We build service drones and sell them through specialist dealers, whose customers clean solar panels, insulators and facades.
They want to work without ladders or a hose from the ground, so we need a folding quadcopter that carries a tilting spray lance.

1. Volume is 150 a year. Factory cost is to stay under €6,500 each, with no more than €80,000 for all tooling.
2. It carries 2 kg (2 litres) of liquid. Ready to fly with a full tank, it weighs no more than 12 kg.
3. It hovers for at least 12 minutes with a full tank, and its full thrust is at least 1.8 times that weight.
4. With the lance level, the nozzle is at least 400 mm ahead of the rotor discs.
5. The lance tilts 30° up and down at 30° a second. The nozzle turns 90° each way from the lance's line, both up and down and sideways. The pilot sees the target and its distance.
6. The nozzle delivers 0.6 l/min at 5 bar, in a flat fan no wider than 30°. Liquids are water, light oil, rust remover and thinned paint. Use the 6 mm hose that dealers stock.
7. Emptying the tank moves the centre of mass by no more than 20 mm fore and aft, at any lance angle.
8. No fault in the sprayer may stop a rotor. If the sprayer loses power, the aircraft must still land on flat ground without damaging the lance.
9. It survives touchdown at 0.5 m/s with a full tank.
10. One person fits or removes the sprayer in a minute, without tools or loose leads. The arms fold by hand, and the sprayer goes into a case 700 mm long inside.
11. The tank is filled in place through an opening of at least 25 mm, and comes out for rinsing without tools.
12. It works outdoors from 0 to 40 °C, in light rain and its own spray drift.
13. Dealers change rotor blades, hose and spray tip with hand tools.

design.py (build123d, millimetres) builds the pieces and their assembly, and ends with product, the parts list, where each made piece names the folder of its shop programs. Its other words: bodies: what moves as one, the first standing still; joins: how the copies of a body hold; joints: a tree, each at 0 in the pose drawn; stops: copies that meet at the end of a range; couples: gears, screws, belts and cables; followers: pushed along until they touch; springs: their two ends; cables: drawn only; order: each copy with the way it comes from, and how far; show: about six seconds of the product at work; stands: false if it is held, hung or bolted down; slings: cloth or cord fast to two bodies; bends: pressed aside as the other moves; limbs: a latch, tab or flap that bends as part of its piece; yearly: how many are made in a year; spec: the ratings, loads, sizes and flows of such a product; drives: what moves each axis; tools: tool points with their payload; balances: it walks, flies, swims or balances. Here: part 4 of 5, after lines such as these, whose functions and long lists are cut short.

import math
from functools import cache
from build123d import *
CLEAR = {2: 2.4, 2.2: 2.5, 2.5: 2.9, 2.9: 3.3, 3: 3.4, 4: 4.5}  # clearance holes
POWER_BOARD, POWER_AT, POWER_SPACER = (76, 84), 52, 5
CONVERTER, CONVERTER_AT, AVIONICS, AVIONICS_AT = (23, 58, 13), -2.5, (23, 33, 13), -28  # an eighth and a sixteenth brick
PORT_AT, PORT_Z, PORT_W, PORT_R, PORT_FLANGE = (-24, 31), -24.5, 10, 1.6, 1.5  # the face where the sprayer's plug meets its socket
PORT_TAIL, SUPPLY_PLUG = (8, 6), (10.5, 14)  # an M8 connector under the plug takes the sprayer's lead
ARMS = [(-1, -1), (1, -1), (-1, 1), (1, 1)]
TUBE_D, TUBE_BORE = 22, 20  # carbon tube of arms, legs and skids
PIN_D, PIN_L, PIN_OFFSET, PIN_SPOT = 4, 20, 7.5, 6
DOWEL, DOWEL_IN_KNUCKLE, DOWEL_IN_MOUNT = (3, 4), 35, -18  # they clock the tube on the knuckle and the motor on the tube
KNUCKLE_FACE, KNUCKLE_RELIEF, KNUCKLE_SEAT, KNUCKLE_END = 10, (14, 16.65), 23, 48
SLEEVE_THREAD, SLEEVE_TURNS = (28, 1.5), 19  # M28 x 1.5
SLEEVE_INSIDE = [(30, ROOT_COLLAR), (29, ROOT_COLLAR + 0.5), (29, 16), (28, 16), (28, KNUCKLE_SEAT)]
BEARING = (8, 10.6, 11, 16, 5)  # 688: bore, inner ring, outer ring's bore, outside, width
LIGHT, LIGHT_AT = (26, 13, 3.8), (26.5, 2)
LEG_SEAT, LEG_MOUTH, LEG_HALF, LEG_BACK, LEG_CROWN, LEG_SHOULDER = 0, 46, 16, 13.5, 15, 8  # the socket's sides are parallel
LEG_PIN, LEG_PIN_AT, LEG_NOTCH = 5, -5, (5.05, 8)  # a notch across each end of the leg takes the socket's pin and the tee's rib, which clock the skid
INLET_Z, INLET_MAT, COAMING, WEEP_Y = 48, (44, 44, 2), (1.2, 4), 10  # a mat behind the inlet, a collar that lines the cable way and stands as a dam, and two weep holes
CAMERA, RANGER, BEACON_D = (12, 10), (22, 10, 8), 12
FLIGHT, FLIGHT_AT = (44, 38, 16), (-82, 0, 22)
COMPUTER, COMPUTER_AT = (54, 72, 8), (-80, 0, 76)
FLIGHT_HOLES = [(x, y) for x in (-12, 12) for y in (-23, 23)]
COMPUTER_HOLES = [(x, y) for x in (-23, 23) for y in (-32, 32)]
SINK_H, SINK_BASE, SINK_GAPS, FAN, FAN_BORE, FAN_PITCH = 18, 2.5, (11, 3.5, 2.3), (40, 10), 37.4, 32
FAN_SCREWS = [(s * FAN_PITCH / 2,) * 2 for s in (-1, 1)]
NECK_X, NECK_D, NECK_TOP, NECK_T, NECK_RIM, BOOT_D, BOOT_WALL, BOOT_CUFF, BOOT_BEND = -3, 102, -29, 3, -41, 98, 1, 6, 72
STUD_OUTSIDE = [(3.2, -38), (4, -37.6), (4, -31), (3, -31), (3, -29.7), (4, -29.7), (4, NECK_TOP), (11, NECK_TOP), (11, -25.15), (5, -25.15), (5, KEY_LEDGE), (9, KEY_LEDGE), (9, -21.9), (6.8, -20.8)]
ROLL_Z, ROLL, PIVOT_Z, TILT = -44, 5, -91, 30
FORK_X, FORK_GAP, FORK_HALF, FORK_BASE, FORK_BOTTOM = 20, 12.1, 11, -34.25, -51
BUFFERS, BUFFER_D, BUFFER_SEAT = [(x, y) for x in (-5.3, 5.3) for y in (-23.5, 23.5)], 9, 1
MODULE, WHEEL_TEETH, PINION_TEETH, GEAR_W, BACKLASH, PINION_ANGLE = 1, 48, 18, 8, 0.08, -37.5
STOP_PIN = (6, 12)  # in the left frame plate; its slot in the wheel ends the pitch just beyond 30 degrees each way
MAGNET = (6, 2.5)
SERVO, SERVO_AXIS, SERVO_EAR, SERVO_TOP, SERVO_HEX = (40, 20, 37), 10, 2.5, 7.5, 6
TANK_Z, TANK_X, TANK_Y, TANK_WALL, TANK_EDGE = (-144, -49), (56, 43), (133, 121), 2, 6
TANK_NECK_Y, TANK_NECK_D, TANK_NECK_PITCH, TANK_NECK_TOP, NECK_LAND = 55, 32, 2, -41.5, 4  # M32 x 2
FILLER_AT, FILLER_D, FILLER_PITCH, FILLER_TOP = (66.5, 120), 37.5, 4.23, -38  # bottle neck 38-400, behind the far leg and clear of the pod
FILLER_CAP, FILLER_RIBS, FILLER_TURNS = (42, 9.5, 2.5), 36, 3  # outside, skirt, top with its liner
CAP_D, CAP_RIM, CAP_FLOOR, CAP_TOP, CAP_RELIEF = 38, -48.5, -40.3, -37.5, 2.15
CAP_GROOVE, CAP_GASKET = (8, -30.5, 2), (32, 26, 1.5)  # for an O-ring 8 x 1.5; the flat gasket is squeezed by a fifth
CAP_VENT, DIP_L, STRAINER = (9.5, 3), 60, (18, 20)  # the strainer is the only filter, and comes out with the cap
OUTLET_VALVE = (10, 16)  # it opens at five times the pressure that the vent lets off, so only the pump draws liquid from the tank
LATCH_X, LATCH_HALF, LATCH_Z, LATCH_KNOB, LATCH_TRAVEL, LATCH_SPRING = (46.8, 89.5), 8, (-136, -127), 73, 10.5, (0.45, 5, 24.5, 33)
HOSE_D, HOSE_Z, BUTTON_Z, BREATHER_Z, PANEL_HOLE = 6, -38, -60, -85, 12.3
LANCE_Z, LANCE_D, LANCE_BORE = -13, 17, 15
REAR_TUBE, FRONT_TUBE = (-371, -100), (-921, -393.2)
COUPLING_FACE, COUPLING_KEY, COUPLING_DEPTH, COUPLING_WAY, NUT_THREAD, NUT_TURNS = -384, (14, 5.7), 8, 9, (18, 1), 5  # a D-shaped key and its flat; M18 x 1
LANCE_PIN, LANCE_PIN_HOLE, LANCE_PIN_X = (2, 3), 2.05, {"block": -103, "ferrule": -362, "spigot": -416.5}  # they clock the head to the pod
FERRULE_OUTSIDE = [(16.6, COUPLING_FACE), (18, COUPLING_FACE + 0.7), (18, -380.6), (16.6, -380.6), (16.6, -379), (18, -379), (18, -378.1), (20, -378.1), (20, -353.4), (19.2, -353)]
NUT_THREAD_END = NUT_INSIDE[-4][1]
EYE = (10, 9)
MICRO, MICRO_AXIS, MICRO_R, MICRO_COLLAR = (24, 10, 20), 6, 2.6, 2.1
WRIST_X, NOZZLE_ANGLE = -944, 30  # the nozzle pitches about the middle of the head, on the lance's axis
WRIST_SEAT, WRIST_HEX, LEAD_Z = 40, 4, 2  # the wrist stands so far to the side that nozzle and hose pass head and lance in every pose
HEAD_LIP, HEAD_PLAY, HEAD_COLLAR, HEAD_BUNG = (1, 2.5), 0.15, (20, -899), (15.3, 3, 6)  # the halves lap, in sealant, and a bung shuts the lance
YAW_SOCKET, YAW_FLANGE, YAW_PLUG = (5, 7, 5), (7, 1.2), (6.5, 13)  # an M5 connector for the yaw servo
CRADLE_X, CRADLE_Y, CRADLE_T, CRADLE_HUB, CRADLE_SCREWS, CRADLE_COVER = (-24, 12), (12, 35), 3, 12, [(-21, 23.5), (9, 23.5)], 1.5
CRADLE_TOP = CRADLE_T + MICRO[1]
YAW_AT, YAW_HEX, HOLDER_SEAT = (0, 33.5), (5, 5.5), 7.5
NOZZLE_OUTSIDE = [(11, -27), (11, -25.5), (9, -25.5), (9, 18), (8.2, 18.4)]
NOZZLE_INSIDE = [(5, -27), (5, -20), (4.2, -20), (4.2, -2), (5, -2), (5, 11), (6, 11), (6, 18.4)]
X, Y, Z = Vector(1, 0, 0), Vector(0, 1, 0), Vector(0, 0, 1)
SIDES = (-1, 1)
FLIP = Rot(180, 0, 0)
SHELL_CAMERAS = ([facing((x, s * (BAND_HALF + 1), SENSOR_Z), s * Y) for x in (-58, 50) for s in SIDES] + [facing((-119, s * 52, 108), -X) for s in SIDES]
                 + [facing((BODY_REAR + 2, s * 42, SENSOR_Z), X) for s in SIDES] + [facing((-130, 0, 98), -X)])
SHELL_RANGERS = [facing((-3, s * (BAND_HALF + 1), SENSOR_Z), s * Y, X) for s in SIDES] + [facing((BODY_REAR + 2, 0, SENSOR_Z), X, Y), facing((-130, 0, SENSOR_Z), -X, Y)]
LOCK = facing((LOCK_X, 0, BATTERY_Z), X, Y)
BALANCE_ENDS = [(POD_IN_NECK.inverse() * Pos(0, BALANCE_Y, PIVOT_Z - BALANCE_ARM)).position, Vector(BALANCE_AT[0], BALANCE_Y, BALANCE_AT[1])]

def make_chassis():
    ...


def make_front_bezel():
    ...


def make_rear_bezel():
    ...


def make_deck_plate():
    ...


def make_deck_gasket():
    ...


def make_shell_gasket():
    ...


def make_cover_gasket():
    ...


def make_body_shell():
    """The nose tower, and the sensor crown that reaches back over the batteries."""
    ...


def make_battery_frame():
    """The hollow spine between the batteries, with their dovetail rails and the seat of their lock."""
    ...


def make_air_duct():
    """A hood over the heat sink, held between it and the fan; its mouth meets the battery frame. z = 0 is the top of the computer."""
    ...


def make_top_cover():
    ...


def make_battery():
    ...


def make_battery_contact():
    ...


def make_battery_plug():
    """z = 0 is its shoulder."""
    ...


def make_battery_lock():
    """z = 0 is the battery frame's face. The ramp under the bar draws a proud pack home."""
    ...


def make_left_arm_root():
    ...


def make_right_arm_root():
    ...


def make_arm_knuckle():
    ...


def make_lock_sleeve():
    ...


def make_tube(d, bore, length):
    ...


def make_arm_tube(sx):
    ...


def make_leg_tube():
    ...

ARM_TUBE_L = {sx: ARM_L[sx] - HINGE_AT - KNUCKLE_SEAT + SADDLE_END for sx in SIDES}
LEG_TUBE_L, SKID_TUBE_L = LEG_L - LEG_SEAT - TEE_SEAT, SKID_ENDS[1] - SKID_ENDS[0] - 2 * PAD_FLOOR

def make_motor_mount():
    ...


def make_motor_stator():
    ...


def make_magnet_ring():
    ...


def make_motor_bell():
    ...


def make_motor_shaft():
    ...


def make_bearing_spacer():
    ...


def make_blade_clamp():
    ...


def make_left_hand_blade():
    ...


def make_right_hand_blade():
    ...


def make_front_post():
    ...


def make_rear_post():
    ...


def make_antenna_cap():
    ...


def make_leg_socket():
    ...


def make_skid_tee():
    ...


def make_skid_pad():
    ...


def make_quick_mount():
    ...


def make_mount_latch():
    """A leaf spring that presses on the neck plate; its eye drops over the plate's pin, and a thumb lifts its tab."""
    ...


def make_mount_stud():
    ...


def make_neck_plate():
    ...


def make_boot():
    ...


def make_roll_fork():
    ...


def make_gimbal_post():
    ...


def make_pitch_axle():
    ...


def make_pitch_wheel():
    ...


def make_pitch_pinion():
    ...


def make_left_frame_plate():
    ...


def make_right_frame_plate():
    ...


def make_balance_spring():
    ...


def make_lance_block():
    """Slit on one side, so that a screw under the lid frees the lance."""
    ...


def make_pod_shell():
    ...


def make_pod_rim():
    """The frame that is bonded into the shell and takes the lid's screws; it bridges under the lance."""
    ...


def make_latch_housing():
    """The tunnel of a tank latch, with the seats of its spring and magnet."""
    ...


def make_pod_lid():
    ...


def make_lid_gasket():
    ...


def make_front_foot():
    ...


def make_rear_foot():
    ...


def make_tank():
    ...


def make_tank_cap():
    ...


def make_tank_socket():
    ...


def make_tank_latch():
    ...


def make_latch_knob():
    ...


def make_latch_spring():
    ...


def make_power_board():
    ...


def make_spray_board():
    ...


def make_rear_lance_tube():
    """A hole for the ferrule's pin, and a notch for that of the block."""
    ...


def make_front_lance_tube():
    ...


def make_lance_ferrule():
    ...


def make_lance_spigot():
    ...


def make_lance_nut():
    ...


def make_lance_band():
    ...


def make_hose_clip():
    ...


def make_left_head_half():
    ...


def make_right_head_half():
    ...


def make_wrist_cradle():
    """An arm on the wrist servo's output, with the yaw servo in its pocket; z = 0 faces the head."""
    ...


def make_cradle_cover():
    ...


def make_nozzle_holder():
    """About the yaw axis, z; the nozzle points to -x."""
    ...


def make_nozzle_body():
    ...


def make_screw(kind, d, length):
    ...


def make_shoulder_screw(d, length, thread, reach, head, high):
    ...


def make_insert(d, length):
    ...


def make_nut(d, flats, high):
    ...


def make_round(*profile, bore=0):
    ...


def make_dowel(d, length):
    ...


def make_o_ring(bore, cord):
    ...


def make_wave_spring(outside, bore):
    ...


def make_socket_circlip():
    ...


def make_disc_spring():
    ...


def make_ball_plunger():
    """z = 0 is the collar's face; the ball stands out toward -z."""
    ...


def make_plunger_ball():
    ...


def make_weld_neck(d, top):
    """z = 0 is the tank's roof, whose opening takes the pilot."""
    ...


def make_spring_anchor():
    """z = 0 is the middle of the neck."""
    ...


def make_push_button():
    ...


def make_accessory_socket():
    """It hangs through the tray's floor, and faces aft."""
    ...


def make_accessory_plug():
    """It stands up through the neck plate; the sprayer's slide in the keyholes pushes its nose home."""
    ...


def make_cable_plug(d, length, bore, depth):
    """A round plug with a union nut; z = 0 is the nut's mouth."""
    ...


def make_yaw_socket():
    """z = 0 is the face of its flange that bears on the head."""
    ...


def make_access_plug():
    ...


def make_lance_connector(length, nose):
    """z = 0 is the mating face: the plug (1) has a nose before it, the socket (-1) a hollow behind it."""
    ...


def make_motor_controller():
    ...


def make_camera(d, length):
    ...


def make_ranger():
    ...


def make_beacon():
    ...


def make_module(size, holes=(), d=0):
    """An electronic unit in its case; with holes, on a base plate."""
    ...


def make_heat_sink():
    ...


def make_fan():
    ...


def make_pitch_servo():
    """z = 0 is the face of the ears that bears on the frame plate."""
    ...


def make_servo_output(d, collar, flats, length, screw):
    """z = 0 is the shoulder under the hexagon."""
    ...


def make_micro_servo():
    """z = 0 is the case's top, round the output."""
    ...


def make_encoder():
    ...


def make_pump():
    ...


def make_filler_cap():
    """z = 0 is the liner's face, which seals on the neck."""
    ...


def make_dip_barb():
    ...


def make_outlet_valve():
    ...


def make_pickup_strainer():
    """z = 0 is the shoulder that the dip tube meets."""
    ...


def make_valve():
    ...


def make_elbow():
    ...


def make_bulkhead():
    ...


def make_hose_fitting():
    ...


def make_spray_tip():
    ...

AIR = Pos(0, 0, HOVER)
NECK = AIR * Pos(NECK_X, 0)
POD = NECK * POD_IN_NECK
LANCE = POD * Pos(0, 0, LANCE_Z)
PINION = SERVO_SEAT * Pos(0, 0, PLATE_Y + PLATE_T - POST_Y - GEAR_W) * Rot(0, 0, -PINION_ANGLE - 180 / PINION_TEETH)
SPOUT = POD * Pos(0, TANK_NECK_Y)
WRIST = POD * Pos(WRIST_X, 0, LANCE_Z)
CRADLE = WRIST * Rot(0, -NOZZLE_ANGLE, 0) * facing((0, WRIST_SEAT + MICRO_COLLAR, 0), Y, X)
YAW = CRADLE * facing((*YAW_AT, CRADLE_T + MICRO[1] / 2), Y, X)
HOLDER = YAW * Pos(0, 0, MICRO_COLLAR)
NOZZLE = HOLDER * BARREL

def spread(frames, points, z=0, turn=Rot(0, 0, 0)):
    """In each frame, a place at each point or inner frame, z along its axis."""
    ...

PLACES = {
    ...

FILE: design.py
    "Wrist washer": [CRADLE * Pos(0, 0, CRADLE_T)], "Wrist screw": [CRADLE * Pos(0, 0, CRADLE_T + 0.3)],
    "Cradle cover": [CRADLE * Pos(0, 0, CRADLE_TOP)], "Cradle screw": spread(CRADLE, CRADLE_SCREWS, CRADLE_TOP + CRADLE_COVER),
    "Yaw servo": [YAW * Rot(0, 0, 180)], "Yaw servo output": [HOLDER], "Nozzle holder": [HOLDER], "Holder screw": [HOLDER * Pos(0, 0, HOLDER_SEAT)],
    "Nozzle body": [NOZZLE], "Hose fitting": [NOZZLE * Pos(0, 0, NOZZLE_OUTSIDE[0][1]) * FLIP],
    "Anti-drip valve": [NOZZLE * Pos(0, 0, NOZZLE_INSIDE[4][1])], "Spray tip": [NOZZLE * Pos(0, 0, NOZZLE_OUTSIDE[-1][1])],
}

if __name__ == "__main__":
    assembly = Compound(children=[
        *[at * make_chassis() for at in PLACES["Chassis"]],  # Chassis
        *[at * make_front_bezel() for at in PLACES["Front bezel"]],  # Front bezel
        *[at * make_rear_bezel() for at in PLACES["Rear bezel"]],  # Rear bezel
        *[at * make_deck_plate() for at in PLACES["Deck plate"]],  # Deck plate
        *[at * make_screw("ISO10642", 3, 8) for at in PLACES["Deck screw"]],  # Deck screw
        *[at * make_deck_gasket() for at in PLACES["Deck gasket"]],  # Deck gasket
        *[at * make_shell_gasket() for at in PLACES["Shell gasket"]],  # Shell gasket
        *[at * make_cover_gasket() for at in PLACES["Cover gasket"]],  # Cover gasket
        *[at * make_body_shell() for at in PLACES["Body shell"]],  # Body shell
        *[at * make_battery_frame() for at in PLACES["Battery frame"]],  # Battery frame
        *[at * make_top_cover() for at in PLACES["Top cover"]],  # Top cover
        *[at * make_module(INLET_MAT) for at in PLACES["Inlet mat"]],  # Inlet mat
        *[at * make_push_button() for at in PLACES["Power button"]],  # Power button
        *[at * make_screw("ISO7380", 3, 10) for at in PLACES["Shell screw"]],  # Shell screw
        *[at * make_access_plug() for at in PLACES["Access plug"]],  # Access plug
        *[at * make_insert(3, 4) for at in PLACES["Cover insert"]],  # Cover insert
        *[at * make_screw("ISO7380", 3, 6) for at in PLACES["Cover screw"]],  # Cover screw
        *[at * make_battery() for at in PLACES["Battery"]],  # Battery
        *[at * make_battery_contact() for at in PLACES["Battery contact"]],  # Battery contact
        *[at * make_battery_plug() for at in PLACES["Battery plug"]],  # Battery plug
        *[at * make_insert(4, 6) for at in PLACES["Lock insert"]],  # Lock insert
        *[at * make_battery_lock() for at in PLACES["Battery lock"]],  # Battery lock
        *[at * make_tube(10, 5.3, 0.5) for at in PLACES["Lock washer"]],  # Lock washer
        *[at * make_ball_plunger() for at in PLACES["Lock plunger"]],  # Lock plunger
        *[at * make_plunger_ball() for at in PLACES["Lock plunger ball"]],  # Lock plunger ball
        *[at * make_shoulder_screw(5, 10, 4, 8, 9, 3) for at in PLACES["Lock screw"]],  # Lock screw
        *[at * make_power_board() for at in PLACES["Power board"]],  # Power board
        *[at * make_tube(6, 3.2, POWER_SPACER) for at in PLACES["Power board spacer"]],  # Power board spacer
        *[at * make_screw("ISO7380", 3, 12) for at in PLACES["Power board screw"]],  # Power board screw
        *[at * make_module(CONVERTER) for at in PLACES["Converter"]],  # Converter
        *[at * make_module(AVIONICS) for at in PLACES["Avionics converter"]],  # Avionics converter
        *[at * make_accessory_socket() for at in PLACES["Accessory socket"]],  # Accessory socket
        *[at * make_accessory_plug() for at in PLACES["Accessory plug"]],  # Accessory plug
        *[at * make_cable_plug(*SUPPLY_PLUG, *PORT_TAIL) for at in PLACES["Supply plug"]],  # Supply plug
        *[at * make_module(FLIGHT, tuple(FLIGHT_HOLES), CLEAR[2.2]) for at in PLACES["Flight controller"]],  # Flight controller
        *[at * make_screw("TAPPING", 2.2, 6.5) for at in PLACES["Flight controller screw"]],  # Flight controller screw
        *[at * make_module(COMPUTER, tuple(COMPUTER_HOLES), CLEAR[2.9]) for at in PLACES["Vision computer"]],  # Vision computer
        *[at * make_screw("TAPPING", 2.9, 9.5) for at in PLACES["Computer screw"]],  # Computer screw
        *[at * make_heat_sink() for at in PLACES["Heat sink"]],  # Heat sink
        *[at * make_air_duct() for at in PLACES["Air duct"]],  # Air duct
        *[at * make_fan() for at in PLACES["Fan"]],  # Fan
        *[at * make_screw("ISO7380", 3, 16) for at in PLACES["Fan screw"]],  # Fan screw
        *[at * make_camera(*CAMERA) for at in PLACES["Vision camera"]],  # Vision camera
        *[at * make_ranger() for at in PLACES["Infrared ranger"]],  # Infrared ranger
        *[at * make_beacon() for at in PLACES["Beacon"]],  # Beacon
        *[at * make_left_arm_root() for at in PLACES["Left arm root"]],  # Left arm root
        *[at * make_right_arm_root() for at in PLACES["Right arm root"]],  # Right arm root
        *[at * make_screw("ISO7380", 4, 10) for at in PLACES["Root screw"]],  # Root screw
        *[at * make_arm_knuckle() for at in PLACES["Arm knuckle"]],  # Arm knuckle
        *[at * make_lock_sleeve() for at in PLACES["Lock sleeve"]],  # Lock sleeve
        *[at * make_o_ring(26.5, 1.5) for at in PLACES["Sleeve ring"]],  # Sleeve ring
        *[at * make_dowel(PIN_D, PIN_L) for at in PLACES["Hinge pin"]],  # Hinge pin
        *[at * make_disc_spring() for at in PLACES["Hinge disc spring"]],  # Hinge disc spring
        *[at * make_arm_tube(-1) for at in PLACES["Front arm tube"]],  # Front arm tube
        *[at * make_arm_tube(1) for at in PLACES["Rear arm tube"]],  # Rear arm tube
        *[at * make_dowel(*DOWEL) for at in PLACES["Knuckle dowel"]],  # Knuckle dowel
        *[at * make_dowel(*DOWEL) for at in PLACES["Mount dowel"]],  # Mount dowel
        *[at * make_motor_mount() for at in PLACES["Motor mount"]],  # Motor mount
        *[at * make_motor_stator() for at in PLACES["Motor stator"]],  # Motor stator
        *[at * make_motor_controller() for at in PLACES["Motor controller"]],  # Motor controller
        *[at * make_tube(BEARING[3], BEARING[2], BEARING[4]) for at in PLACES["Motor bearing outer"]],  # Motor bearing outer
        *[at * make_tube(BEARING[1], BEARING[0], BEARING[4]) for at in PLACES["Motor bearing inner"]],  # Motor bearing inner
        *[at * make_bearing_spacer() for at in PLACES["Bearing spacer"]],  # Bearing spacer
        *[at * make_motor_bell() for at in PLACES["Motor bell"]],  # Motor bell
        *[at * make_motor_shaft() for at in PLACES["Motor shaft"]],  # Motor shaft
        *[at * make_magnet_ring() for at in PLACES["Magnet ring"]],  # Magnet ring
        *[at * make_tube(9, 4.3, 0.8) for at in PLACES["Shaft washer"]],  # Shaft washer
        *[at * make_screw("ISO7380", 4, 6) for at in PLACES["Shaft screw"]],  # Shaft screw
        *[at * make_blade_clamp() for at in PLACES["Blade clamp"]],  # Blade clamp
        *[at * make_wave_spring(12, 6.4) for at in PLACES["Blade washer"]],  # Blade washer
        *[at * make_screw("ISO7380", 3, 14) for at in PLACES["Blade screw"]],  # Blade screw
        *[at * make_left_hand_blade() for at in PLACES["Left-hand blade"]],  # Left-hand blade
        *[at * make_right_hand_blade() for at in PLACES["Right-hand blade"]],  # Right-hand blade
        *[at * make_front_post() for at in PLACES["Front post"]],  # Front post
        *[at * make_rear_post() for at in PLACES["Rear post"]],  # Rear post
        *[at * make_screw("ISO4762", 2.5, 12) for at in PLACES["Post screw"]],  # Post screw
        *[at * make_module(LIGHT) for at in PLACES["Navigation light"]],  # Navigation light
        *[at * make_round((8, 0), (8, 52)) for at in PLACES["Radio antenna"]],  # Radio antenna
        *[at * make_round((30, 0), (30, 6), (27, 7), (27, 32)) for at in PLACES["Satellite antenna"]],  # Satellite antenna
        *[at * make_antenna_cap() for at in PLACES["Antenna cap"]],  # Antenna cap
        *[at * make_leg_socket() for at in PLACES["Leg socket"]],  # Leg socket
        *[at * make_screw("ISO7380", 4, 14) for at in PLACES["Leg socket screw"]],  # Leg socket screw
        *[at * make_screw("ISO7380", 3, 12) for at in PLACES["Leg clamp screw"]],  # Leg clamp screw
        *[at * make_dowel(LEG_PIN, 2 * LEG_HALF) for at in PLACES["Leg pin"]],  # Leg pin
        *[at * make_leg_tube() for at in PLACES["Leg tube"]],  # Leg tube
        *[at * make_skid_tee() for at in PLACES["Skid tee"]],  # Skid tee
        *[at * make_tube(TUBE_D, TUBE_BORE, SKID_TUBE_L) for at in PLACES["Skid tube"]],  # Skid tube
        *[at * make_skid_pad() for at in PLACES["Skid pad"]],  # Skid pad
        *[at * make_quick_mount() for at in PLACES["Quick mount"]],  # Quick mount
        *[at * make_screw("ISO10642", 3, 12) for at in PLACES["Mount screw"]],  # Mount screw
        *[at * make_mount_latch() for at in PLACES["Mount latch"]],  # Mount latch
        *[at * make_screw("ISO7380", 3, 5) for at in PLACES["Mount latch screw"]],  # Mount latch screw
        *[at * make_neck_plate() for at in PLACES["Neck plate"]],  # Neck plate
        *[at * make_mount_stud() for at in PLACES["Mount stud"]],  # Mount stud
        *[at * make_nut(4, 7, 5) for at in PLACES["Stud nut"]],  # Stud nut
        *[at * make_dowel(3, 5) for at in PLACES["Catch pin"]],  # Catch pin
        *[at * make_boot() for at in PLACES["Boot"]],  # Boot
        *[at * make_roll_fork() for at in PLACES["Roll fork"]],  # Roll fork
        *[at * make_screw("ISO10642", 3, 8) for at in PLACES["Fork screw"]],  # Fork screw
        *[at * make_dowel(6, 2 * FORK_X) for at in PLACES["Roll pin"]],  # Roll pin
        *[at * make_gimbal_post() for at in PLACES["Gimbal post"]],  # Gimbal post
        *[at * make_round((7.2, -5), (8, -4.5), (8, 0), (12, 0), (12, 1), bore=6.05) for at in PLACES["Roll bush"]],  # Roll bush
        *[at * make_round((BUFFER_D, 0), (BUFFER_D, 11.5)) for at in PLACES["Roll buffer"]],  # Roll buffer
        *[at * make_pitch_axle() for at in PLACES["Pitch axle"]],  # Pitch axle
        *[at * make_round((MAGNET[0], 0), MAGNET) for at in PLACES["Encoder magnet"]],  # Encoder magnet
        *[at * make_pitch_wheel() for at in PLACES["Pitch wheel"]],  # Pitch wheel
        *[at * make_screw("ISO4762", 3, 10) for at in PLACES["Wheel screw"]],  # Wheel screw
        *[at * make_tube(BEARING[3], BEARING[2], BEARING[4]) for at in PLACES["Pitch bearing outer"]],  # Pitch bearing outer
        *[at * make_tube(BEARING[1], BEARING[0], BEARING[4]) for at in PLACES["Pitch bearing inner"]],  # Pitch bearing inner
        *[at * make_left_frame_plate() for at in PLACES["Left frame plate"]],  # Left frame plate
        *[at * make_right_frame_plate() for at in PLACES["Right frame plate"]],  # Right frame plate
        *[at * make_lance_block() for at in PLACES["Lance block"]],  # Lance block
        *[at * make_screw("ISO7380", 3, 12) for at in PLACES["Lance block screw"]],  # Lance block screw
        *[at * make_screw("ISO4762", 4, 12) for at in PLACES["Pinch screw"]],  # Pinch screw
        *[at * make_dowel(*STOP_PIN) for at in PLACES["Pitch stop pin"]],  # Pitch stop pin
        *[at * make_balance_spring() for at in PLACES["Balance spring"]],  # Balance spring
        *[at * make_spring_anchor() for at in PLACES["Spring anchor"]],  # Spring anchor
        *[at * make_pitch_servo() for at in PLACES["Pitch servo"]],  # Pitch servo
        *[at * make_servo_output(8, 5.5, SERVO_HEX, GEAR_W - 0.3, 3) for at in PLACES["Pitch servo output"]],  # Pitch servo output
        *[at * make_pitch_pinion() for at in PLACES["Pitch pinion"]],  # Pitch pinion
        *[at * make_tube(9, 3.2, 0.5) for at in PLACES["Pinion washer"]],  # Pinion washer
        *[at * make_screw("ISO7380", 3, 6) for at in PLACES["Pinion screw"]],  # Pinion screw
        *[at * make_screw("ISO7380", 3, 8) for at in PLACES["Servo screw"]],  # Servo screw
        *[at * make_encoder() for at in PLACES["Pitch encoder"]],  # Pitch encoder
        *[at * make_screw("ISO4762", 2, 6) for at in PLACES["Encoder screw"]],  # Encoder screw
        *[at * make_pod_shell() for at in PLACES["Pod shell"]],  # Pod shell
        *[at * make_pod_rim() for at in PLACES["Pod rim"]],  # Pod rim
        *[at * make_pod_lid() for at in PLACES["Pod lid"]],  # Pod lid
        *[at * make_lid_gasket() for at in PLACES["Lid gasket"]],  # Lid gasket
        *[at * make_screw("ISO7380", 3, 10) for at in PLACES["Frame screw"]],  # Frame screw
        *[at * make_insert(3, 4) for at in PLACES["Lid insert"]],  # Lid insert
        *[at * make_screw("ISO7380", 3, 8) for at in PLACES["Lid screw"]],  # Lid screw
        *[at * make_front_foot() for at in PLACES["Front foot"]],  # Front foot
        *[at * make_rear_foot() for at in PLACES["Rear foot"]],  # Rear foot
        *[at * make_spray_board() for at in PLACES["Spray board"]],  # Spray board
        *[at * make_screw("TAPPING", 2.2, 6.5) for at in PLACES["Spray board screw"]],  # Spray board screw
        *[at * make_pump() for at in PLACES["Pump"]],  # Pump
        *[at * make_screw("TAPPING", 2.9, 9.5) for at in PLACES["Pump screw"]],  # Pump screw
        *[at * make_valve() for at in PLACES["Shut-off valve"]],  # Shut-off valve
        *[at * make_screw("TAPPING", 2.2, 6.5) for at in PLACES["Valve screw"]],  # Valve screw
        *[at * make_bulkhead() for at in PLACES["Nose union"]],  # Nose union
        *[at * make_nut(12, 14, 3) for at in PLACES["Union nut"]],  # Union nut
        *[at * make_push_button() for at in PLACES["Stop button"]],  # Stop button
        *[at * make_round((12.1, -6), (12.1, 0), (16, 0), (15, 1.6)) for at in PLACES["Breather plug"]],  # Breather plug
        *[at * make_tank_socket() for at in PLACES["Tank socket"]],  # Tank socket
        *[at * make_socket_circlip() for at in PLACES["Socket circlip"]],  # Socket circlip
        *[at * make_elbow() for at in PLACES["Socket elbow"]],  # Socket elbow
        *[at * make_tank() for at in PLACES["Tank"]],  # Tank
        *[at * make_tank_cap() for at in PLACES["Tank cap"]],  # Tank cap
        *[at * make_filler_cap() for at in PLACES["Filler cap"]],  # Filler cap
        *[at * make_weld_neck(TANK_NECK_D, TANK_NECK_TOP) for at in PLACES["Tank neck"]],  # Tank neck
        *[at * make_weld_neck(FILLER_D, FILLER_TOP) for at in PLACES["Filler neck"]],  # Filler neck
        *[at * make_outlet_valve() for at in PLACES["Outlet valve"]],  # Outlet valve
        *[at * make_dip_barb() for at in PLACES["Dip barb"]],  # Dip barb
        *[at * make_tube(HOSE_D, 4, DIP_L) for at in PLACES["Dip tube"]],  # Dip tube
        *[at * make_pickup_strainer() for at in PLACES["Pickup strainer"]],  # Pickup strainer
        *[at * make_round((CAP_VENT[1] + 0.3, -3.2), (CAP_VENT[1] + 0.3, 0), (6, 0), (5, 1), bore=1.2) for at in PLACES["Vent valve"]],  # Vent valve
        *[at * make_tube(*CAP_GASKET) for at in PLACES["Cap seal"]],  # Cap seal
        *[at * make_o_ring(8, 1.5) for at in PLACES["Spigot seal"]],  # Spigot seal
        *[at * make_latch_housing() for at in PLACES["Latch housing"]],  # Latch housing
        *[at * make_screw("TAPPING", 2.2, 6.5) for at in PLACES["Housing screw"]],  # Housing screw
        *[at * make_tank_latch() for at in PLACES["Tank latch"]],  # Tank latch
        *[at * make_latch_spring() for at in PLACES["Latch spring"]],  # Latch spring
        *[at * make_round((MAGNET[0], 0), MAGNET) for at in PLACES["Latch magnet"]],  # Latch magnet
        *[at * make_round((MAGNET[0], 0), MAGNET) for at in PLACES["Housing magnet"]],  # Housing magnet
        *[at * make_insert(3, 4) for at in PLACES["Latch insert"]],  # Latch insert
        *[at * make_latch_knob() for at in PLACES["Latch knob"]],  # Latch knob
        *[at * make_screw("ISO7380", 3, 10) for at in PLACES["Latch screw"]],  # Latch screw
        *[at * make_rear_lance_tube() for at in PLACES["Rear lance tube"]],  # Rear lance tube
        *[at * make_front_lance_tube() for at in PLACES["Front lance tube"]],  # Front lance tube
        *[at * make_dowel(*LANCE_PIN) for at in PLACES["Lance pin"]],  # Lance pin
        *[at * make_lance_ferrule() for at in PLACES["Lance ferrule"]],  # Lance ferrule
        *[at * make_lance_spigot() for at in PLACES["Lance spigot"]],  # Lance spigot
        *[at * make_lance_nut() for at in PLACES["Lance nut"]],  # Lance nut
        *[at * make_lance_band() for at in PLACES["Lance band"]],  # Lance band
        *[at * make_o_ring(16.5, 1) for at in PLACES["Lance nut ring"]],  # Lance nut ring
        *[at * make_lance_connector(12, -1) for at in PLACES["Lance socket"]],  # Lance socket
        *[at * make_lance_connector(13, 1) for at in PLACES["Lance plug"]],  # Lance plug
        *[at * make_hose_clip() for at in PLACES["Hose clip"]],  # Hose clip
        *[at * make_left_head_half() for at in PLACES["Left head half"]],  # Left head half
        *[at * make_right_head_half() for at in PLACES["Right head half"]],  # Right head half
        *[at * make_screw("TAPPING", 2.2, 9.5) for at in PLACES["Head screw"]],  # Head screw
        *[at * make_tube(*HEAD_BUNG) for at in PLACES["Lance bung"]],  # Lance bung
        *[at * make_yaw_socket() for at in PLACES["Yaw socket"]],  # Yaw socket
        *[at * make_cable_plug(*YAW_PLUG, YAW_SOCKET[0], YAW_SOCKET[2] - YAW_FLANGE[1]) for at in PLACES["Yaw plug"]],  # Yaw plug
        *[at * make_camera(*EYE) for at in PLACES["Aiming camera"]],  # Aiming camera
        *[at * make_camera(*EYE) for at in PLACES["Range sensor"]],  # Range sensor
        *[at * make_micro_servo() for at in PLACES["Wrist servo"]],  # Wrist servo
        *[at * make_servo_output(6, 4 + MICRO_COLLAR, WRIST_HEX, 2.8, 2) for at in PLACES["Wrist servo output"]],  # Wrist servo output
        *[at * make_wrist_cradle() for at in PLACES["Wrist cradle"]],  # Wrist cradle

        *[at * make_tube(6, 2.2, 0.3) for at in PLACES["Wrist washer"]],  # Wrist washer
        *[at * make_screw("ISO4762", 2, 5) for at in PLACES["Wrist screw"]],  # Wrist screw
        *[at * make_cradle_cover() for at in PLACES["Cradle cover"]],  # Cradle cover
        *[at * make_screw("ISO4762", 2, 5) for at in PLACES["Cradle screw"]],  # Cradle screw
        *[at * make_micro_servo() for at in PLACES["Yaw servo"]],  # Yaw servo
        *[at * make_servo_output(6, 4 + MICRO_COLLAR, *YAW_HEX, 2) for at in PLACES["Yaw servo output"]],  # Yaw servo output
        *[at * make_nozzle_holder() for at in PLACES["Nozzle holder"]],  # Nozzle holder
        *[at * make_screw("ISO4762", 2, 6) for at in PLACES["Holder screw"]],  # Holder screw
        *[at * make_nozzle_body() for at in PLACES["Nozzle body"]],  # Nozzle body
        *[at * make_hose_fitting() for at in PLACES["Hose fitting"]],  # Hose fitting
        *[at * make_tube(5.02, 2.4, 11) for at in PLACES["Anti-drip valve"]],  # Anti-drip valve
        *[at * make_spray_tip() for at in PLACES["Spray tip"]],  # Spray tip
    ])


PALE, PAINT, DARK = "#c6c6c6 plastic", "#c6c6c6 paint", "#434345 plastic"


def thread(male, d, pitch, start, end, x=0, y=0, axis=Z):
    return {"male": male, "d": d, "pitch": pitch, "from": list(Vector(x, y) + axis * start), "to": list(Vector(x, y) + axis * end)}


def carbon(d, bore, length, finish, drilled=False):
    return dict(bought=f"carbon fibre tube {d} x {bore}, {length:.0f} long" + ", drilled to drawing" * drilled, finish=finish, material="carbon fibre", grams=round(math.pi / 4 * (d * d - bore * bore) * length * 0.00155, 1))


# Machine screws go in with threadlocker; bearings, shafts and pins that are pressed or slid into aluminium get retaining compound.
PIECES = {
    "Chassis": dict(folder="chassis", material="aluminium 6061-T6", finish=PAINT),
    "Front bezel": dict(folder="front_bezel", material="ABS", finish=PALE),
    "Rear bezel": dict(folder="rear_bezel", material="ABS", finish=PALE),
    "Deck plate": dict(folder="deck_plate", material="aluminium 5052-H32", finish=PAINT),
    "Deck screw": dict(bought="ISO10642 M3x8", finish="stainless steel"),
    "Deck gasket": dict(folder="deck_gasket", material="foam", finish="#77797d rubber"),
    "Shell gasket": dict(folder="shell_gasket", material="foam", finish="#77797d rubber"),
    "Cover gasket": dict(folder="cover_gasket", material="foam", finish="#77797d rubber"),
    "Access plug": dict(bought="blanking plug for a 9 mm hole", finish="black rubber", grams=0.4, material="rubber EPDM"),
    "Body shell": dict(folder="body_shell", material="PA12", finish=PALE),
    "Battery frame": dict(folder="battery_frame", material="PA12", finish=PALE),
    "Top cover": dict(folder="top_cover", material="PA12", finish=PALE),
    "Inlet mat": dict(bought="water-repellent air filter mat 44 x 44 x 2", finish="#3c3c3e plastic", grams=0.3, material="foam"),
    "Power button": dict(bought="sealed momentary push button 12 mm, 36 V 0.1 A", finish="#9a9ca0 plastic", grams=5, material="PA6"),
    "Shell screw": dict(bought="ISO7380 M3x10", finish="stainless steel"),
    "Cover insert": dict(bought="INSERT M3x4"),
    "Cover screw": dict(bought="ISO7380 M3x6", finish="stainless steel"),
    "Battery": dict(bought="smart flight battery, 12 lithium polymer cells, 44.4 V 5.9 Ah, with 80 A fuse, protection board, thermistor, CAN, and an output switch that precharges and then conducts both ways, 60 A out and 15 A back",
                    finish=PALE, grams=1350, material="PC"),
    "Battery contact": dict(bought="battery connector 60 V 60 A, two floating blades and four data pins, with a socket for its lead", finish="black plastic", grams=16, material="PA6"),
    "Battery plug": dict(bought="keyed cable plug 60 V 60 A, two power and four data pins", finish="yellow plastic", grams=5, material="PA6"),
    "Lock insert": dict(bought="INSERT M4x6"),
    "Battery lock": dict(folder="battery_lock", material="PA12", finish=PALE),
    "Lock washer": dict(bought="shim washer 5.3 x 10 x 0.5", finish="stainless steel", grams=0.2, material="stainless steel 304"),
    "Lock plunger": dict(bought="press-in spring plunger 5 x 6 with collar, 4 mm ball, 6 to 12 N, stainless", finish="stainless steel", grams=0.5, material="stainless steel 304"),
    "Lock plunger ball": dict(bought="press-in spring plunger 5 x 6 with collar, 4 mm ball, 6 to 12 N, stainless", finish="stainless steel", grams=0.26, material="stainless steel 304"),
    "Lock screw": dict(bought="shoulder screw 5 x 10, M4, stainless", finish="stainless steel", grams=3.3, material="stainless steel 304", threads=[thread(True, 4, 0.7, 0, -8)]),
    "Power board": dict(folder="power_board", material="FR4", finish="green"),
    "Power board spacer": dict(bought="aluminium round spacer M3 x 5, plain, outside 6", finish="aluminium", grams=0.3, material="aluminium"),
    "Power board screw": dict(bought="ISO7380 M3x12", finish="stainless steel"),
    "Converter": dict(bought="DC converter, eighth brick, 36 to 75 V in, 100 V surge, 24 V 4 A out, short-circuit proof", finish="aluminium", grams=45, material="aluminium"),
    "Avionics converter": dict(bought="DC converter, sixteenth brick, 36 to 75 V in, 100 V surge, 12 V 4 A out", finish="aluminium", grams=25, material="aluminium"),
    "Accessory socket": dict(bought="sealed blind-mate socket with floating contacts, 24 V 5 A, CAN and video", finish="black plastic", grams=3, material="PA6"),
    "Accessory plug": dict(bought="sealed blind-mate plug, 24 V 5 A, CAN and video, with an M8 connector at its back", finish="black plastic", grams=4, material="PA6",
                           threads=[thread(True, PORT_TAIL[0], 1, NECK_TOP - NECK_T - PORT_FLANGE, NECK_TOP - NECK_T - PORT_FLANGE - PORT_TAIL[1])]),
    "Supply plug": dict(bought="sealed keyed M8 cable plug, two 5 A and four signal pins", finish="black plastic", grams=3, material="PA6", threads=[thread(False, PORT_TAIL[0], 1, 0, PORT_TAIL[1])]),
    "Flight controller": dict(bought="flight controller with two damped inertial units, barometers, compasses and two terminated CAN ports, the second one isolated, 12 V 3 W", finish="dark grey plastic", grams=55, material="aluminium"),
    "Flight controller screw": dict(bought="TAPPING 2.2x6.5", finish="stainless steel"),
    "Vision computer": dict(bought="vision, radio and satellite receiver module with an isolated video input, 12 V 15 W", finish="aluminium", grams=70, material="aluminium"),
    "Computer screw": dict(bought="TAPPING 2.9x9.5", finish="stainless steel"),
    "Heat sink": dict(bought="cold-forged heat sink 40 x 40 x 18, tapped for a fan", finish="black anodised aluminium", grams=36, material="aluminium", threads=[thread(False, 3, 0.5, SINK_H, SINK_BASE, *at) for at in FAN_SCREWS]),
    "Air duct": dict(folder="air_duct", material="PA12", finish=PALE),
    "Fan": dict(bought="axial fan 40 x 40 x 10, 12 V 1.2 W, 17 m3/h, 70 Pa", finish="black plastic", grams=17, material="PBT"),
    "Fan screw": dict(bought="ISO7380 M3x16", finish="stainless steel"),
    "Vision camera": dict(bought="sealed camera module 12 x 10, 3.3 V", finish="#8a8c90 plastic", grams=3, material="PC"),
    "Infrared ranger": dict(bought="infrared time-of-flight module 22 x 10, 3.3 V", finish="#77797d plastic", grams=3, material="PC"),
    "Beacon": dict(bought="LED beacon 12 V 1 W with clear dome", finish="#e8e8e4 plastic", grams=2, material="PC"),
    "Left arm root": dict(folder="left_arm_root", material="aluminium 6061-T6", finish=PAINT),
    "Right arm root": dict(folder="right_arm_root", material="aluminium 6061-T6", finish=PAINT),
    "Root screw": dict(bought="ISO7380 M4x10", finish="stainless steel"),
    "Arm knuckle": dict(folder="arm_knuckle", material="aluminium 6061-T6", finish="aluminium", threads=[thread(True, *SLEEVE_THREAD, KNUCKLE_SEAT, KNUCKLE_RELIEF[1], axis=X)]),
    "Lock sleeve": dict(folder="lock_sleeve", material="aluminium 6061-T6", finish=PAINT, threads=[thread(False, *SLEEVE_THREAD, KNUCKLE_SEAT, SLEEVE_INSIDE[-2][1], axis=X)]),
    "Sleeve ring": dict(bought="ORING 26.5x1.5"),
    "Hinge pin": dict(bought="ISO2338 4x20", finish="stainless steel"),
    "Hinge disc spring": dict(bought="disc spring DIN 2093 A 8, 8 x 4.2 x 0.4, 210 N, stainless", finish="stainless steel", grams=0.11, material="stainless spring steel 301", flexible=True),
    "Front arm tube": carbon(TUBE_D, TUBE_BORE, ARM_TUBE_L[-1], PAINT, drilled=True),
    "Rear arm tube": carbon(TUBE_D, TUBE_BORE, ARM_TUBE_L[1], PAINT, drilled=True),
    "Knuckle dowel": dict(bought="ISO2338 3x4", finish="stainless steel"),
    "Mount dowel": dict(bought="ISO2338 3x4", finish="stainless steel"),
    "Motor mount": dict(folder="motor_mount", material="aluminium 6061-T6", finish=PAINT),
    "Motor stator": dict(bought="frameless outrunner motor 53 x 9, 24 teeth, 28 magnets, 48 V, 130 KV, 25 A peak", finish="copper", grams=112, material="electrical steel"),
    "Motor controller": dict(bought="sensorless brushless motor controller 60 V 30 A, 100 V surge, freewheels above 54 V, potted, with plug-in leads", finish="black plastic", grams=24, material="aluminium"),
    "Motor bearing outer": dict(bought="BEARING 688"),
    "Motor bearing inner": dict(bought="BEARING 688"),
    "Bearing spacer": dict(folder="bearing_spacer", material="aluminium 6061-T6", finish="aluminium"),
    "Motor bell": dict(folder="motor_bell", material="aluminium 6061-T6", finish=PAINT),
    "Motor shaft": dict(folder="motor_shaft", material="stainless steel 303", finish="stainless steel"),
    "Magnet ring": dict(bought="frameless outrunner motor 53 x 9, 24 teeth, 28 magnets, 48 V, 130 KV, 25 A peak", finish="nickel", grams=31, material="steel"),
    "Shaft washer": dict(bought="ISO7089 M4"),
    "Shaft screw": dict(bought="ISO7380 M4x6", finish="stainless steel"),
    "Blade clamp": dict(folder="blade_clamp", material="aluminium 6061-T6", finish=PAINT),
    "Blade washer": dict(bought="wave spring washer 6.4 x 12 x 0.15, for 6 mm shaft, 25 N", finish="steel", grams=0.1, material="spring steel", flexible=True),
    "Blade screw": dict(bought="ISO7380 M3x14", finish="stainless steel"),
    "Left-hand blade": dict(folder="left_hand_blade", material="PA6-GF30", finish=PALE),
    "Right-hand blade": dict(folder="right_hand_blade", material="PA6-GF30", finish=PALE),
    "Front post": dict(folder="front_post", material="PA12", finish=PALE),
    "Rear post": dict(folder="rear_post", material="PA12", finish=PALE),
    "Post screw": dict(bought="ISO4762 M2.5x12", finish="stainless steel"),
    "Navigation light": dict(bought="LED navigation light 26 x 13, 12 V 0.5 W", finish="#dcdcdc plastic", grams=2, material="PC"),
    "Radio antenna": dict(bought="dipole antenna 2.4 and 5.8 GHz", finish="black plastic", grams=6, material="ABS"),
    "Satellite antenna": dict(bought="helical satellite antenna 30 x 32", finish="black plastic", grams=18, material="ABS"),
    "Antenna cap": dict(folder="antenna_cap", material="PA12", finish=PALE),
    "Leg socket": dict(folder="leg_socket", material="aluminium 6061-T6", finish=PAINT),
    "Leg socket screw": dict(bought="ISO7380 M4x14", finish="stainless steel"),
    "Leg clamp screw": dict(bought="ISO7380 M3x12", finish="stainless steel"),
    "Leg pin": dict(bought="ISO2338 5x32", finish="stainless steel"),
    "Leg tube": carbon(TUBE_D, TUBE_BORE, LEG_TUBE_L, PAINT, drilled=True),
    "Skid tee": dict(folder="skid_tee", material="PA12", finish=PALE),
    "Skid tube": carbon(TUBE_D, TUBE_BORE, SKID_TUBE_L, PAINT),
    "Skid pad": dict(folder="skid_pad", material="rubber EPDM", finish="#c4c4c4 rubber"),
    "Quick mount": dict(folder="quick_mount", material="aluminium 6061-T6", finish="black anodised aluminium"),
    "Mount screw": dict(bought="ISO10642 M3x12", finish="stainless steel"),
    "Mount latch": dict(folder="mount_latch", material="stainless spring steel 301", finish="blackened steel", flexible=True),
    "Mount latch screw": dict(bought="ISO7380 M3x5", finish="stainless steel"),
    "Neck plate": dict(folder="neck_plate", material="aluminium 6061-T6", finish="#8e8c92 paint"),
    "Mount stud": dict(folder="mount_stud", material="stainless steel 303", finish="stainless steel", threads=[thread(True, 4, 0.7, STUD_OUTSIDE[0][1], STUD_OUTSIDE[2][1])]),
    "Stud nut": dict(bought="ISO10511 M4", finish="stainless steel"),
    "Catch pin": dict(bought="ISO2338 3x5", finish="stainless steel"),
    "Boot": dict(folder="boot", material="rubber CR", finish="#2a2a2a rubber"),
    "Roll fork": dict(folder="roll_fork", material="aluminium 6061-T6", finish="aluminium"),
    "Fork screw": dict(bought="ISO10642 M3x8", finish="stainless steel"),
    "Roll pin": dict(bought="ISO2338 6x40", finish="stainless steel"),
    "Gimbal post": dict(folder="gimbal_post", material="aluminium 6061-T6", finish="aluminium"),
    "Roll bush": dict(bought="flanged plain bush 6 x 8 x 6, flange 12, plastic", finish="dark grey plastic", grams=0.28, material="filled pa6 with solid lubricant"),
    "Roll buffer": dict(bought="silicone buffer 9 x 11.5, 30 Shore A", finish="#3a6ec0 rubber", grams=0.8, material="silicone"),
    "Pitch axle": dict(folder="pitch_axle", material="stainless steel 303", finish="stainless steel"),
    "Encoder magnet": dict(bought="encoder magnet 6 x 2.5, N35H, magnetised across its diameter", finish="nickel", grams=0.5, material="NdFeB"),
    "Pitch wheel": dict(folder="pitch_wheel", material="aluminium 7075-T6", finish="dark grey anodised aluminium"),
    "Wheel screw": dict(bought="ISO4762 M3x10", finish="stainless steel"),
    "Pitch bearing outer": dict(bought="BEARING 688"),
    "Pitch bearing inner": dict(bought="BEARING 688"),
    "Left frame plate": dict(folder="left_frame_plate", material="aluminium 6061-T6", finish="aluminium"),
    "Right frame plate": dict(folder="right_frame_plate", material="aluminium 6061-T6", finish="aluminium"),
    "Lance block": dict(folder="lance_block", material="aluminium 6061-T6", finish="aluminium"),
    "Lance block screw": dict(bought="ISO7380 M3x12", finish="stainless steel"),
    "Pinch screw": dict(bought="ISO4762 M4x12", finish="stainless steel"),
    "Pitch stop pin": dict(bought="ISO2338 6x12", finish="stainless steel"),
    "Balance spring": dict(folder="balance_spring", material="stainless steel 304", finish="stainless steel"),
    "Spring anchor": dict(bought="press-in post for extension springs 4 x 16, with groove and head, stainless", finish="stainless steel", grams=1.5, material="stainless steel 303"),
    "Pitch servo": dict(bought="sealed brushless servo 40 x 20, 12 V, 310:1, 1.9 N m rated, 5 N m stall", finish="black plastic", grams=74, material="aluminium"),
    "Pitch servo output": dict(bought="sealed brushless servo 40 x 20, 12 V, 310:1, 1.9 N m rated, 5 N m stall", finish="steel", grams=5, material="steel", threads=[thread(False, 3, 0.5, GEAR_W - 0.3, -1)]),
    "Pitch pinion": dict(folder="pitch_pinion", material="stainless steel 420", finish="stainless steel"),
    "Pinion washer": dict(bought="large washer 3.2 x 9 x 0.5", finish="stainless steel", grams=0.2, material="stainless steel 304"),
    "Pinion screw": dict(bought="ISO7380 M3x6", finish="stainless steel"),
    "Servo screw": dict(bought="ISO7380 M3x8", finish="stainless steel"),
    "Pitch encoder": dict(bought="absolute magnetic encoder module, 12 bit, 3.3 V", finish="black plastic", grams=3, material="PA6"),
    "Encoder screw": dict(bought="ISO4762 M2x6", finish="stainless steel"),
    "Pod shell": dict(folder="pod_shell", material="PA6", finish=DARK),
    "Pod rim": dict(folder="pod_rim", material="PA12", finish="#f09a0c plastic"),
    "Pod lid": dict(folder="pod_lid", material="PA12", finish="#26282e plastic"),
    "Lid gasket": dict(folder="lid_gasket", material="foam", finish="black rubber"),
    "Frame screw": dict(bought="ISO7380 M3x10", finish="stainless steel"),
    "Lid insert": dict(bought="INSERT M3x4"),
    "Lid screw": dict(bought="ISO7380 M3x8", finish="stainless steel"),
    "Front foot": dict(folder="front_foot", material="rubber EPDM", finish="black rubber"),
    "Rear foot": dict(folder="rear_foot", material="rubber EPDM", finish="black rubber"),
    "Spray board": dict(folder="spray_board", material="FR4", finish="green"),
    "Spray board screw": dict(bought="TAPPING 2.2x6.5", finish="stainless steel"),
    "Pump": dict(bought="brushless diaphragm pump 24 V 29 W, 0.6 l/min at 6 bar, FKM, relief bypass at 7.5 bar, push-in ports for 6 mm tube", finish="dark grey plastic", grams=175, material="PP"),
    "Pump screw": dict(bought="TAPPING 2.9x9.5", finish="stainless steel"),
    "Shut-off valve": dict(bought="2/2 solenoid valve 24 V 3 W, shut at rest, 8 bar, FKM, push-in ports for 6 mm tube", finish="black plastic", grams=38, material="stainless steel 304"),
    "Valve screw": dict(bought="TAPPING 2.2x6.5", finish="stainless steel"),
    "Nose union": dict(bought="push-in bulkhead union M12 x 1, 6 mm tube, 10 bar", finish="nickel", grams=12, material="stainless steel 316", threads=[thread(True, 12, 1, 0, -12)]),
    "Union nut": dict(bought="panel nut M12 x 1", finish="nickel", grams=1.3, material="stainless steel 316", threads=[thread(False, 12, 1, 0, 3)]),
    "Stop button": dict(bought="sealed latching push button 12 mm, 36 V 5 A", finish="black plastic", grams=5, material="PA6"),
    "Breather plug": dict(bought="membrane breather plug 12 mm", finish="black plastic", grams=1.5, material="PA6"),
    "Tank socket": dict(folder="tank_socket", material="stainless steel 316", finish="stainless steel"),
    "Socket circlip": dict(bought="shaft circlip DIN 471 15 x 1, groove 14.3 x 1.1", finish="stainless steel", grams=0.72, material="stainless spring steel 301"),
    "Socket elbow": dict(bought="compact push-in elbow M5, 6 mm tube, 10 bar", finish="black plastic", grams=5, material="PP", threads=[thread(True, 5, 0.8, 0, -4)]),
    "Tank": dict(folder="tank", material="HDPE", finish="#d0d0d0 plastic"),
    "Tank cap": dict(folder="tank_cap", material="PP", finish="white plastic", threads=[thread(False, TANK_NECK_D, TANK_NECK_PITCH, CAP_RIM, CAP_FLOOR - CAP_RELIEF)]),
    "Filler cap": dict(bought="ribbed screw cap for a 38-400 bottle neck, with liner", finish="#d0d0d0 plastic", grams=5, material="PP", threads=[thread(False, FILLER_D, FILLER_PITCH, -FILLER_CAP[1], 0)]),
    "Tank neck": dict(bought="spin-weld neck M32 x 2, HDPE", finish="#d0d0d0 plastic", grams=2.4, material="HDPE", threads=[thread(True, TANK_NECK_D, TANK_NECK_PITCH, TANK_NECK_TOP - TANK_Z[1], 0)]),
    "Filler neck": dict(bought="spin-weld bottle neck 38-400, HDPE", finish="#d0d0d0 plastic", grams=4.2, material="HDPE", threads=[thread(True, FILLER_D, FILLER_PITCH, FILLER_TOP - TANK_Z[1], 0)]),
    "Outlet valve": dict(bought="spring check valve M5 male to M5 female, with seal, FKM, opens at 150 mbar", finish="stainless steel", grams=7, material="stainless steel 316",
                         threads=[thread(True, 5, 0.8, 0, -5), thread(False, 5, 0.8, OUTLET_VALVE[1], OUTLET_VALVE[1] - 6.5)]),
    "Dip barb": dict(bought="hose barb M5 with seal, for 4 mm bore", finish="stainless steel", grams=2, material="stainless steel 316", threads=[thread(True, 5, 0.8, 0, -5)]),
    "Dip tube": dict(bought="soft FKM tube 6 x 4, 60 long", finish="black rubber", grams=1.7, material="rubber FKM"),
    "Pickup strainer": dict(bought="weighted pickup filter 18 x 20, 100 mesh, barb for 4 mm bore", finish="stainless steel", grams=14, material="stainless steel 316"),
    "Vent valve": dict(bought="push-in two-way vent valve, umbrella and duckbill, for a 3 mm hole, lets air in at 10 mbar and out at 30", finish="black rubber", grams=0.2, material="rubber FKM"),
    "Cap seal": dict(bought="flat gasket 32 x 26 x 1.5, FKM", finish="black rubber", grams=0.8, material="rubber FKM"),
    "Spigot seal": dict(bought="ORING 8x1.5", material="rubber FKM"),
    "Latch housing": dict(folder="latch_housing", material="PA12", finish=DARK),
    "Housing screw": dict(bought="TAPPING 2.2x6.5", finish="stainless steel"),
    "Tank latch": dict(folder="tank_latch", material="PA12", finish=DARK),
    "Latch spring": dict(folder="latch_spring", material="stainless steel 304", finish="stainless steel"),
    "Latch magnet": dict(bought="MAGNET 6x2.5"),
    "Housing magnet": dict(bought="MAGNET 6x2.5"),
    "Latch insert": dict(bought="INSERT M3x4"),
    "Latch knob": dict(folder="latch_knob", material="PA12", finish=DARK),
    "Latch screw": dict(bought="ISO7380 M3x10", finish="stainless steel"),
    "Rear lance tube": carbon(LANCE_D, LANCE_BORE, REAR_TUBE[1] - REAR_TUBE[0], DARK, drilled=True),
    "Front lance tube": carbon(LANCE_D, LANCE_BORE, FRONT_TUBE[1] - FRONT_TUBE[0], DARK, drilled=True),
    "Lance pin": dict(bought="ISO2338 2x3", finish="stainless steel"),
    "Lance ferrule": dict(folder="lance_ferrule", material="aluminium 6061-T6", finish="aluminium", threads=[thread(True, *NUT_THREAD, COUPLING_FACE, FERRULE_OUTSIDE[2][1], axis=X)]),
    "Lance spigot": dict(folder="lance_spigot", material="aluminium 6061-T6", finish="aluminium"),
    "Lance nut": dict(folder="lance_nut", material="aluminium 6061-T6", finish="aluminium", threads=[thread(False, *NUT_THREAD, NUT_THREAD_END, COUPLING_FACE, axis=X)]),
    "Lance band": dict(folder="lance_band", material="aluminium 6061-T6", finish="aluminium"),
    "Lance nut ring": dict(bought="ORING 16.5x1", material="rubber FKM"),
    "Lance socket": dict(bought="sealed keyed 8-pole inline socket, 9 mm, 2 A, potted, IP67", finish="black plastic", grams=1.5, material="PA6"),
    "Lance plug": dict(bought="sealed keyed 8-pole inline plug, 9 mm, 2 A, potted, IP67", finish="black plastic", grams=1.5, material="PA6"),
    "Hose clip": dict(folder="hose_clip", material="ABS", finish=PALE),
    "Left head half": dict(folder="left_head_half", material="PA12", finish="#58585a plastic"),
    "Right head half": dict(folder="right_head_half", material="PA12", finish="#58585a plastic"),
    "Head screw": dict(bought="TAPPING 2.2x9.5", finish="stainless steel"),
    "Lance bung": dict(bought="cable bung for a 15 mm bore, 6 long", finish="black rubber", grams=1.2, material="silicone"),
    "Yaw socket": dict(bought="sealed M5 panel connector, 3-pole, 2 A, with leads", finish="nickel", grams=1.2, material="brass", threads=[thread(True, YAW_SOCKET[0], 0.5, YAW_SOCKET[2], YAW_FLANGE[1])]),
    "Yaw plug": dict(bought="sealed keyed M5 cable plug, 3-pole, 2 A", finish="black plastic", grams=1, material="PA6", threads=[thread(False, YAW_SOCKET[0], 0.5, 0, YAW_SOCKET[2] - YAW_FLANGE[1])]),
    "Aiming camera": dict(bought="sealed 720p camera module 10 x 9, 5 V", finish="black plastic", grams=3, material="PC"),
    "Range sensor": dict(bought="sealed laser range sensor to 3 m, 10 x 9, 5 V, serial", finish="black plastic", grams=2, material="PC"),
    "Wrist servo": dict(bought="sealed metal-gear micro servo 24 x 10, 8 V, 300:1, 0.2 N m rated, 0.6 N m stall", finish="black plastic", grams=12, material="aluminium"),
    "Wrist servo output": dict(bought="sealed metal-gear micro servo 24 x 10, 8 V, 300:1, 0.2 N m rated, 0.6 N m stall", finish="steel", grams=1, material="steel", threads=[thread(False, 2, 0.4, 2.8, -3.4)]),
    "Wrist cradle": dict(folder="wrist_cradle", material="aluminium 6061-T6", finish="aluminium"),
    "Wrist washer": dict(bought="large washer 2.2 x 6 x 0.3", finish="stainless steel", grams=0.06, material="stainless steel 304"),
    "Wrist screw": dict(bought="ISO4762 M2x5", finish="stainless steel"),
    "Cradle cover": dict(folder="cradle_cover", material="aluminium 5052-H32", finish="black anodised aluminium"),
    "Cradle screw": dict(bought="ISO4762 M2x5", finish="stainless steel"),
    "Yaw servo": dict(bought="sealed metal-gear wing servo 24 x 10, 8 V, 300:1, 0.2 N m rated, 0.6 N m stall", finish="aluminium", grams=12, material="aluminium"),
    "Yaw servo output": dict(bought="sealed metal-gear wing servo 24 x 10, 8 V, 300:1, 0.2 N m rated, 0.6 N m stall", finish="steel", grams=1, material="steel", threads=[thread(False, 2, 0.4, YAW_HEX[1], -0.7)]),
    "Nozzle holder": dict(folder="nozzle_holder", material="PA12", finish="#2c2c2e plastic"),
    "Holder screw": dict(bought="ISO4762 M2x6", finish="stainless steel"),
    "Nozzle body": dict(folder="nozzle_body", material="stainless steel 316", finish="stainless steel"),
    "Hose fitting": dict(bought="compact push-in fitting M5, 6 mm tube, straight, 10 bar", finish="nickel", grams=5, material="stainless steel 316", threads=[thread(True, 5, 0.8, 0, -4)]),
    "Anti-drip valve": dict(bought="check valve cartridge 5 x 11, opens at 0.7 bar", finish="stainless steel", grams=1, material="stainless steel 316"),
    "Spray tip": dict(bought="flat fan spray tip 25 degrees, M6 with PTFE seal, 0.6 l/min at 5 bar", finish="stainless steel", grams=5, material="stainless steel 316", threads=[thread(True, 6, 1, 0, -5)]),
}


def every(*names):
    return [f"{name}-{k + 1}" for name in names for k in range(len(PLACES[name]))]


def share(k, *names, of=4):
    """The copies that belong to arm (or side) k."""
    return [copy for name in names for copy in every(name)[k * len(PLACES[name]) // of:(k + 1) * len(PLACES[name]) // of]]


def place(copy):
    name, number = copy.rsplit("-", 1)
    return PLACES[name][int(number) - 1]


def point(frame, *at):
    return [round(v, 3) for v in (frame * Pos(*at)).position]


def way(frame, direction=Z):
    return [round(v, 6) for v in (frame * Pos(direction)).position - frame.position]


def joint(name, kind, on, moves, frame, axis=Z, **more):
    return {"name": name, "type": kind, "on": on, "moves": moves, "at": point(frame, 0, 0, 0), "axis": way(frame, axis), **more}


def joined(how, copies, others):
    """Each copy with its own partner, or all with one."""
    copies, others = (every(v) if isinstance(v, str) else v for v in (copies, others))
    return [[copy, others[k * len(others) // len(copies)], how] for k, copy in enumerate(copies)]


def put(copies, frame=None, direction=Z, travel=40, **more):
    """A step for each copy; it comes along a direction of the frame, or of its own place."""
    copies = every(copies) if isinstance(copies, str) else copies
    return [{"put": [copy], "from": way(frame or place(copy), direction), "travel": travel, **more} for copy in copies]


def together(copies, frame, direction=Z, travel=40):
    return [{"put": copies, "from": way(frame, direction), "travel": travel}]


def group(name, first, *steps):
    return [{"group": name, "steps": [{"put": first}] + [step for some in steps for step in some]}]


ARM_NAMES = ["front left", "rear left", "front right", "rear right"]
SIDE_NAMES = ["left", "right"]
ROOTS = every("Left arm root", "Right arm root")
ARM_TUBES = [f"{'Rear' if sx > 0 else 'Front'} arm tube-{1 + (sy > 0)}" for sx, sy in ARMS]
POSTS = [f"{'Rear' if sx > 0 else 'Front'} post-{1 + (sy > 0)}" for sx, sy in ARMS]
BLADE_COPIES = every("Left-hand blade")[:2] + every("Right-hand blade") + every("Left-hand blade")[2:]
CAMERAS, RANGERS = every("Vision camera"), every("Infrared ranger")
SHELL_SENSORS = CAMERAS[:len(SHELL_CAMERAS)] + RANGERS[:len(SHELL_RANGERS)]
COVER_SENSORS, BELLY_SENSORS = CAMERAS[-4:-2] + [RANGERS[-2], "Beacon-1"], CAMERAS[-2:] + [RANGERS[-1], "Beacon-2"]
SLIDER = ("Tank latch", "Latch insert", "Latch magnet", "Latch knob", "Latch screw")
GEAR_RATIO = WHEEL_TEETH / PINION_TEETH

BODIES = {
    "frame": every("Chassis"),  # with the sprayer's neck, which unhooks when its latch is lifted: 10 back in the keyholes, which also unplugs it, then down
    "battery lock": every("Battery lock", "Lock plunger"),
    "gimbal": every("Gimbal post", "Roll bush", "Roll buffer", "Pitch axle", "Encoder magnet", "Pitch wheel", "Wheel screw", "Pitch bearing inner") + ["Spring anchor-1"],
    "pod": every("Pitch bearing outer", "Left frame plate", "Right frame plate", "Lance block", "Lance block screw", "Pinch screw", "Pitch stop pin", "Pitch servo", "Servo screw", "Pitch encoder", "Encoder screw",
                 "Pod shell", "Pod rim", "Pod lid", "Lid gasket", "Frame screw", "Lid insert", "Lid screw", "Front foot", "Rear foot", "Spray board", "Spray board screw", "Pump", "Pump screw", "Balance spring",
                 "Shut-off valve", "Valve screw", "Nose union", "Union nut", "Stop button", "Breather plug", "Tank socket", "Socket circlip", "Socket elbow", "Latch housing", "Housing screw", "Housing magnet", "Latch spring",
                 "Rear lance tube", "Lance ferrule", "Lance nut ring", "Lance socket") + ["Hose clip-1", "Spring anchor-2", "Lance pin-1", "Lance pin-2"],
    "pinion": every("Pitch servo output", "Pitch pinion", "Pinion washer", "Pinion screw"),
    "tank": every("Tank", "Tank neck", "Filler neck", "Tank cap", "Outlet valve", "Dip barb", "Dip tube", "Pickup strainer", "Vent valve", "Cap seal", "Spigot seal"),
    "filler cap": every("Filler cap"),
    "lance": every("Front lance tube", "Lance spigot", "Lance band", "Lance plug", "Left head half", "Right head half", "Head screw", "Aiming camera", "Range sensor", "Wrist servo",
                   "Lance bung", "Yaw socket", "Yaw plug") + ["Hose clip-2", "Lance pin-3"],
    "lance nut": every("Lance nut"),
    "wrist": every("Wrist servo output", "Wrist cradle", "Wrist washer", "Wrist screw", "Cradle cover", "Cradle screw", "Yaw servo"),
    "nozzle": every("Yaw servo output", "Nozzle holder", "Holder screw", "Nozzle body", "Hose fitting", "Anti-drip valve", "Spray tip"),
}
JOINTS = [
    joint("gimbal give", "hinge", "frame", "gimbal", NECK * Pos(0, 0, ROLL_Z), X, range=[-ROLL, ROLL], holds_by=["Roll buffer-1", "Neck plate-1"]),
    joint("lance pitch", "hinge", "gimbal", "pod", POD, Y, range=[0, 2 * TILT]),
    joint("pitch pinion", "hinge", "pod", "pinion", PINION),
    # The nut clamps the front half; once it is undone the hand holds that half and unplugs it, nut and all
    joint("lance fold", "slide", "pod", "lance", LANCE * Pos(COUPLING_FACE, 0), -X, range=[0, 40], comes_out=True, after={"lance nut": 360 * NUT_TURNS}, holds_by="hand"),
    joint("lance nut", "screw", "pod", "lance nut", LANCE * Pos(COUPLING_FACE, 0), -X, pitch=NUT_THREAD[1], range=[0, 360 * NUT_TURNS], comes_out=True),
    joint("tip pitch", "hinge", "lance", "wrist", WRIST, Y, range=[NOZZLE_ANGLE - 90, NOZZLE_ANGLE + 90]),
    joint("tip yaw", "hinge", "wrist", "nozzle", YAW, -Z, range=[-90, 90]),
    # The tank is filled in place. To be rinsed it comes out, with the sprayer unhooked: each latch is slid open and stays so, and both hands pull the tank by its ends
    joint("filler cap", "screw", "tank", "filler cap", place("Filler cap-1"), pitch=FILLER_PITCH, range=[0, 360 * FILLER_TURNS], comes_out=True),
    joint("tank", "slide", "pod", "tank", SPOUT * Pos(0, 0, TANK_NECK_TOP), -Z, range=[0, 120], comes_out=True, after={"front latch": LATCH_TRAVEL, "rear latch": LATCH_TRAVEL}, holds_by=["Tank latch-1", "Tank-1"], lifted=True),
    joint("battery lock", "hinge", "frame", "battery lock", AIR * LOCK, range=[0, 90], holds_by=["Lock plunger ball-1", "Battery frame-1"]),
]
STOPS = ([{"joint": "gimbal give", "at": s * ROLL, "between": ["Gimbal post-1", "Roll fork-1"]} for s in SIDES]
         + [{"joint": "lance pitch", "at": at, "between": ["Pitch stop pin-1", "Pitch wheel-1"]} for at in (0, 2 * TILT)]
         + [{"joint": "battery lock", "at": at, "between": ["Battery lock-1", "Battery frame-1"]} for at in (0, 90)]
         + [{"joint": "lance fold", "at": 0, "between": ["Lance spigot-1", "Lance ferrule-1"]}])
SPRINGS = [{"copy": "Balance spring-1", "from": ["gimbal", point(POD, *BALANCE_ENDS[0])], "to": ["pod", point(POD, *BALANCE_ENDS[1])]}]
FOLLOWERS = []
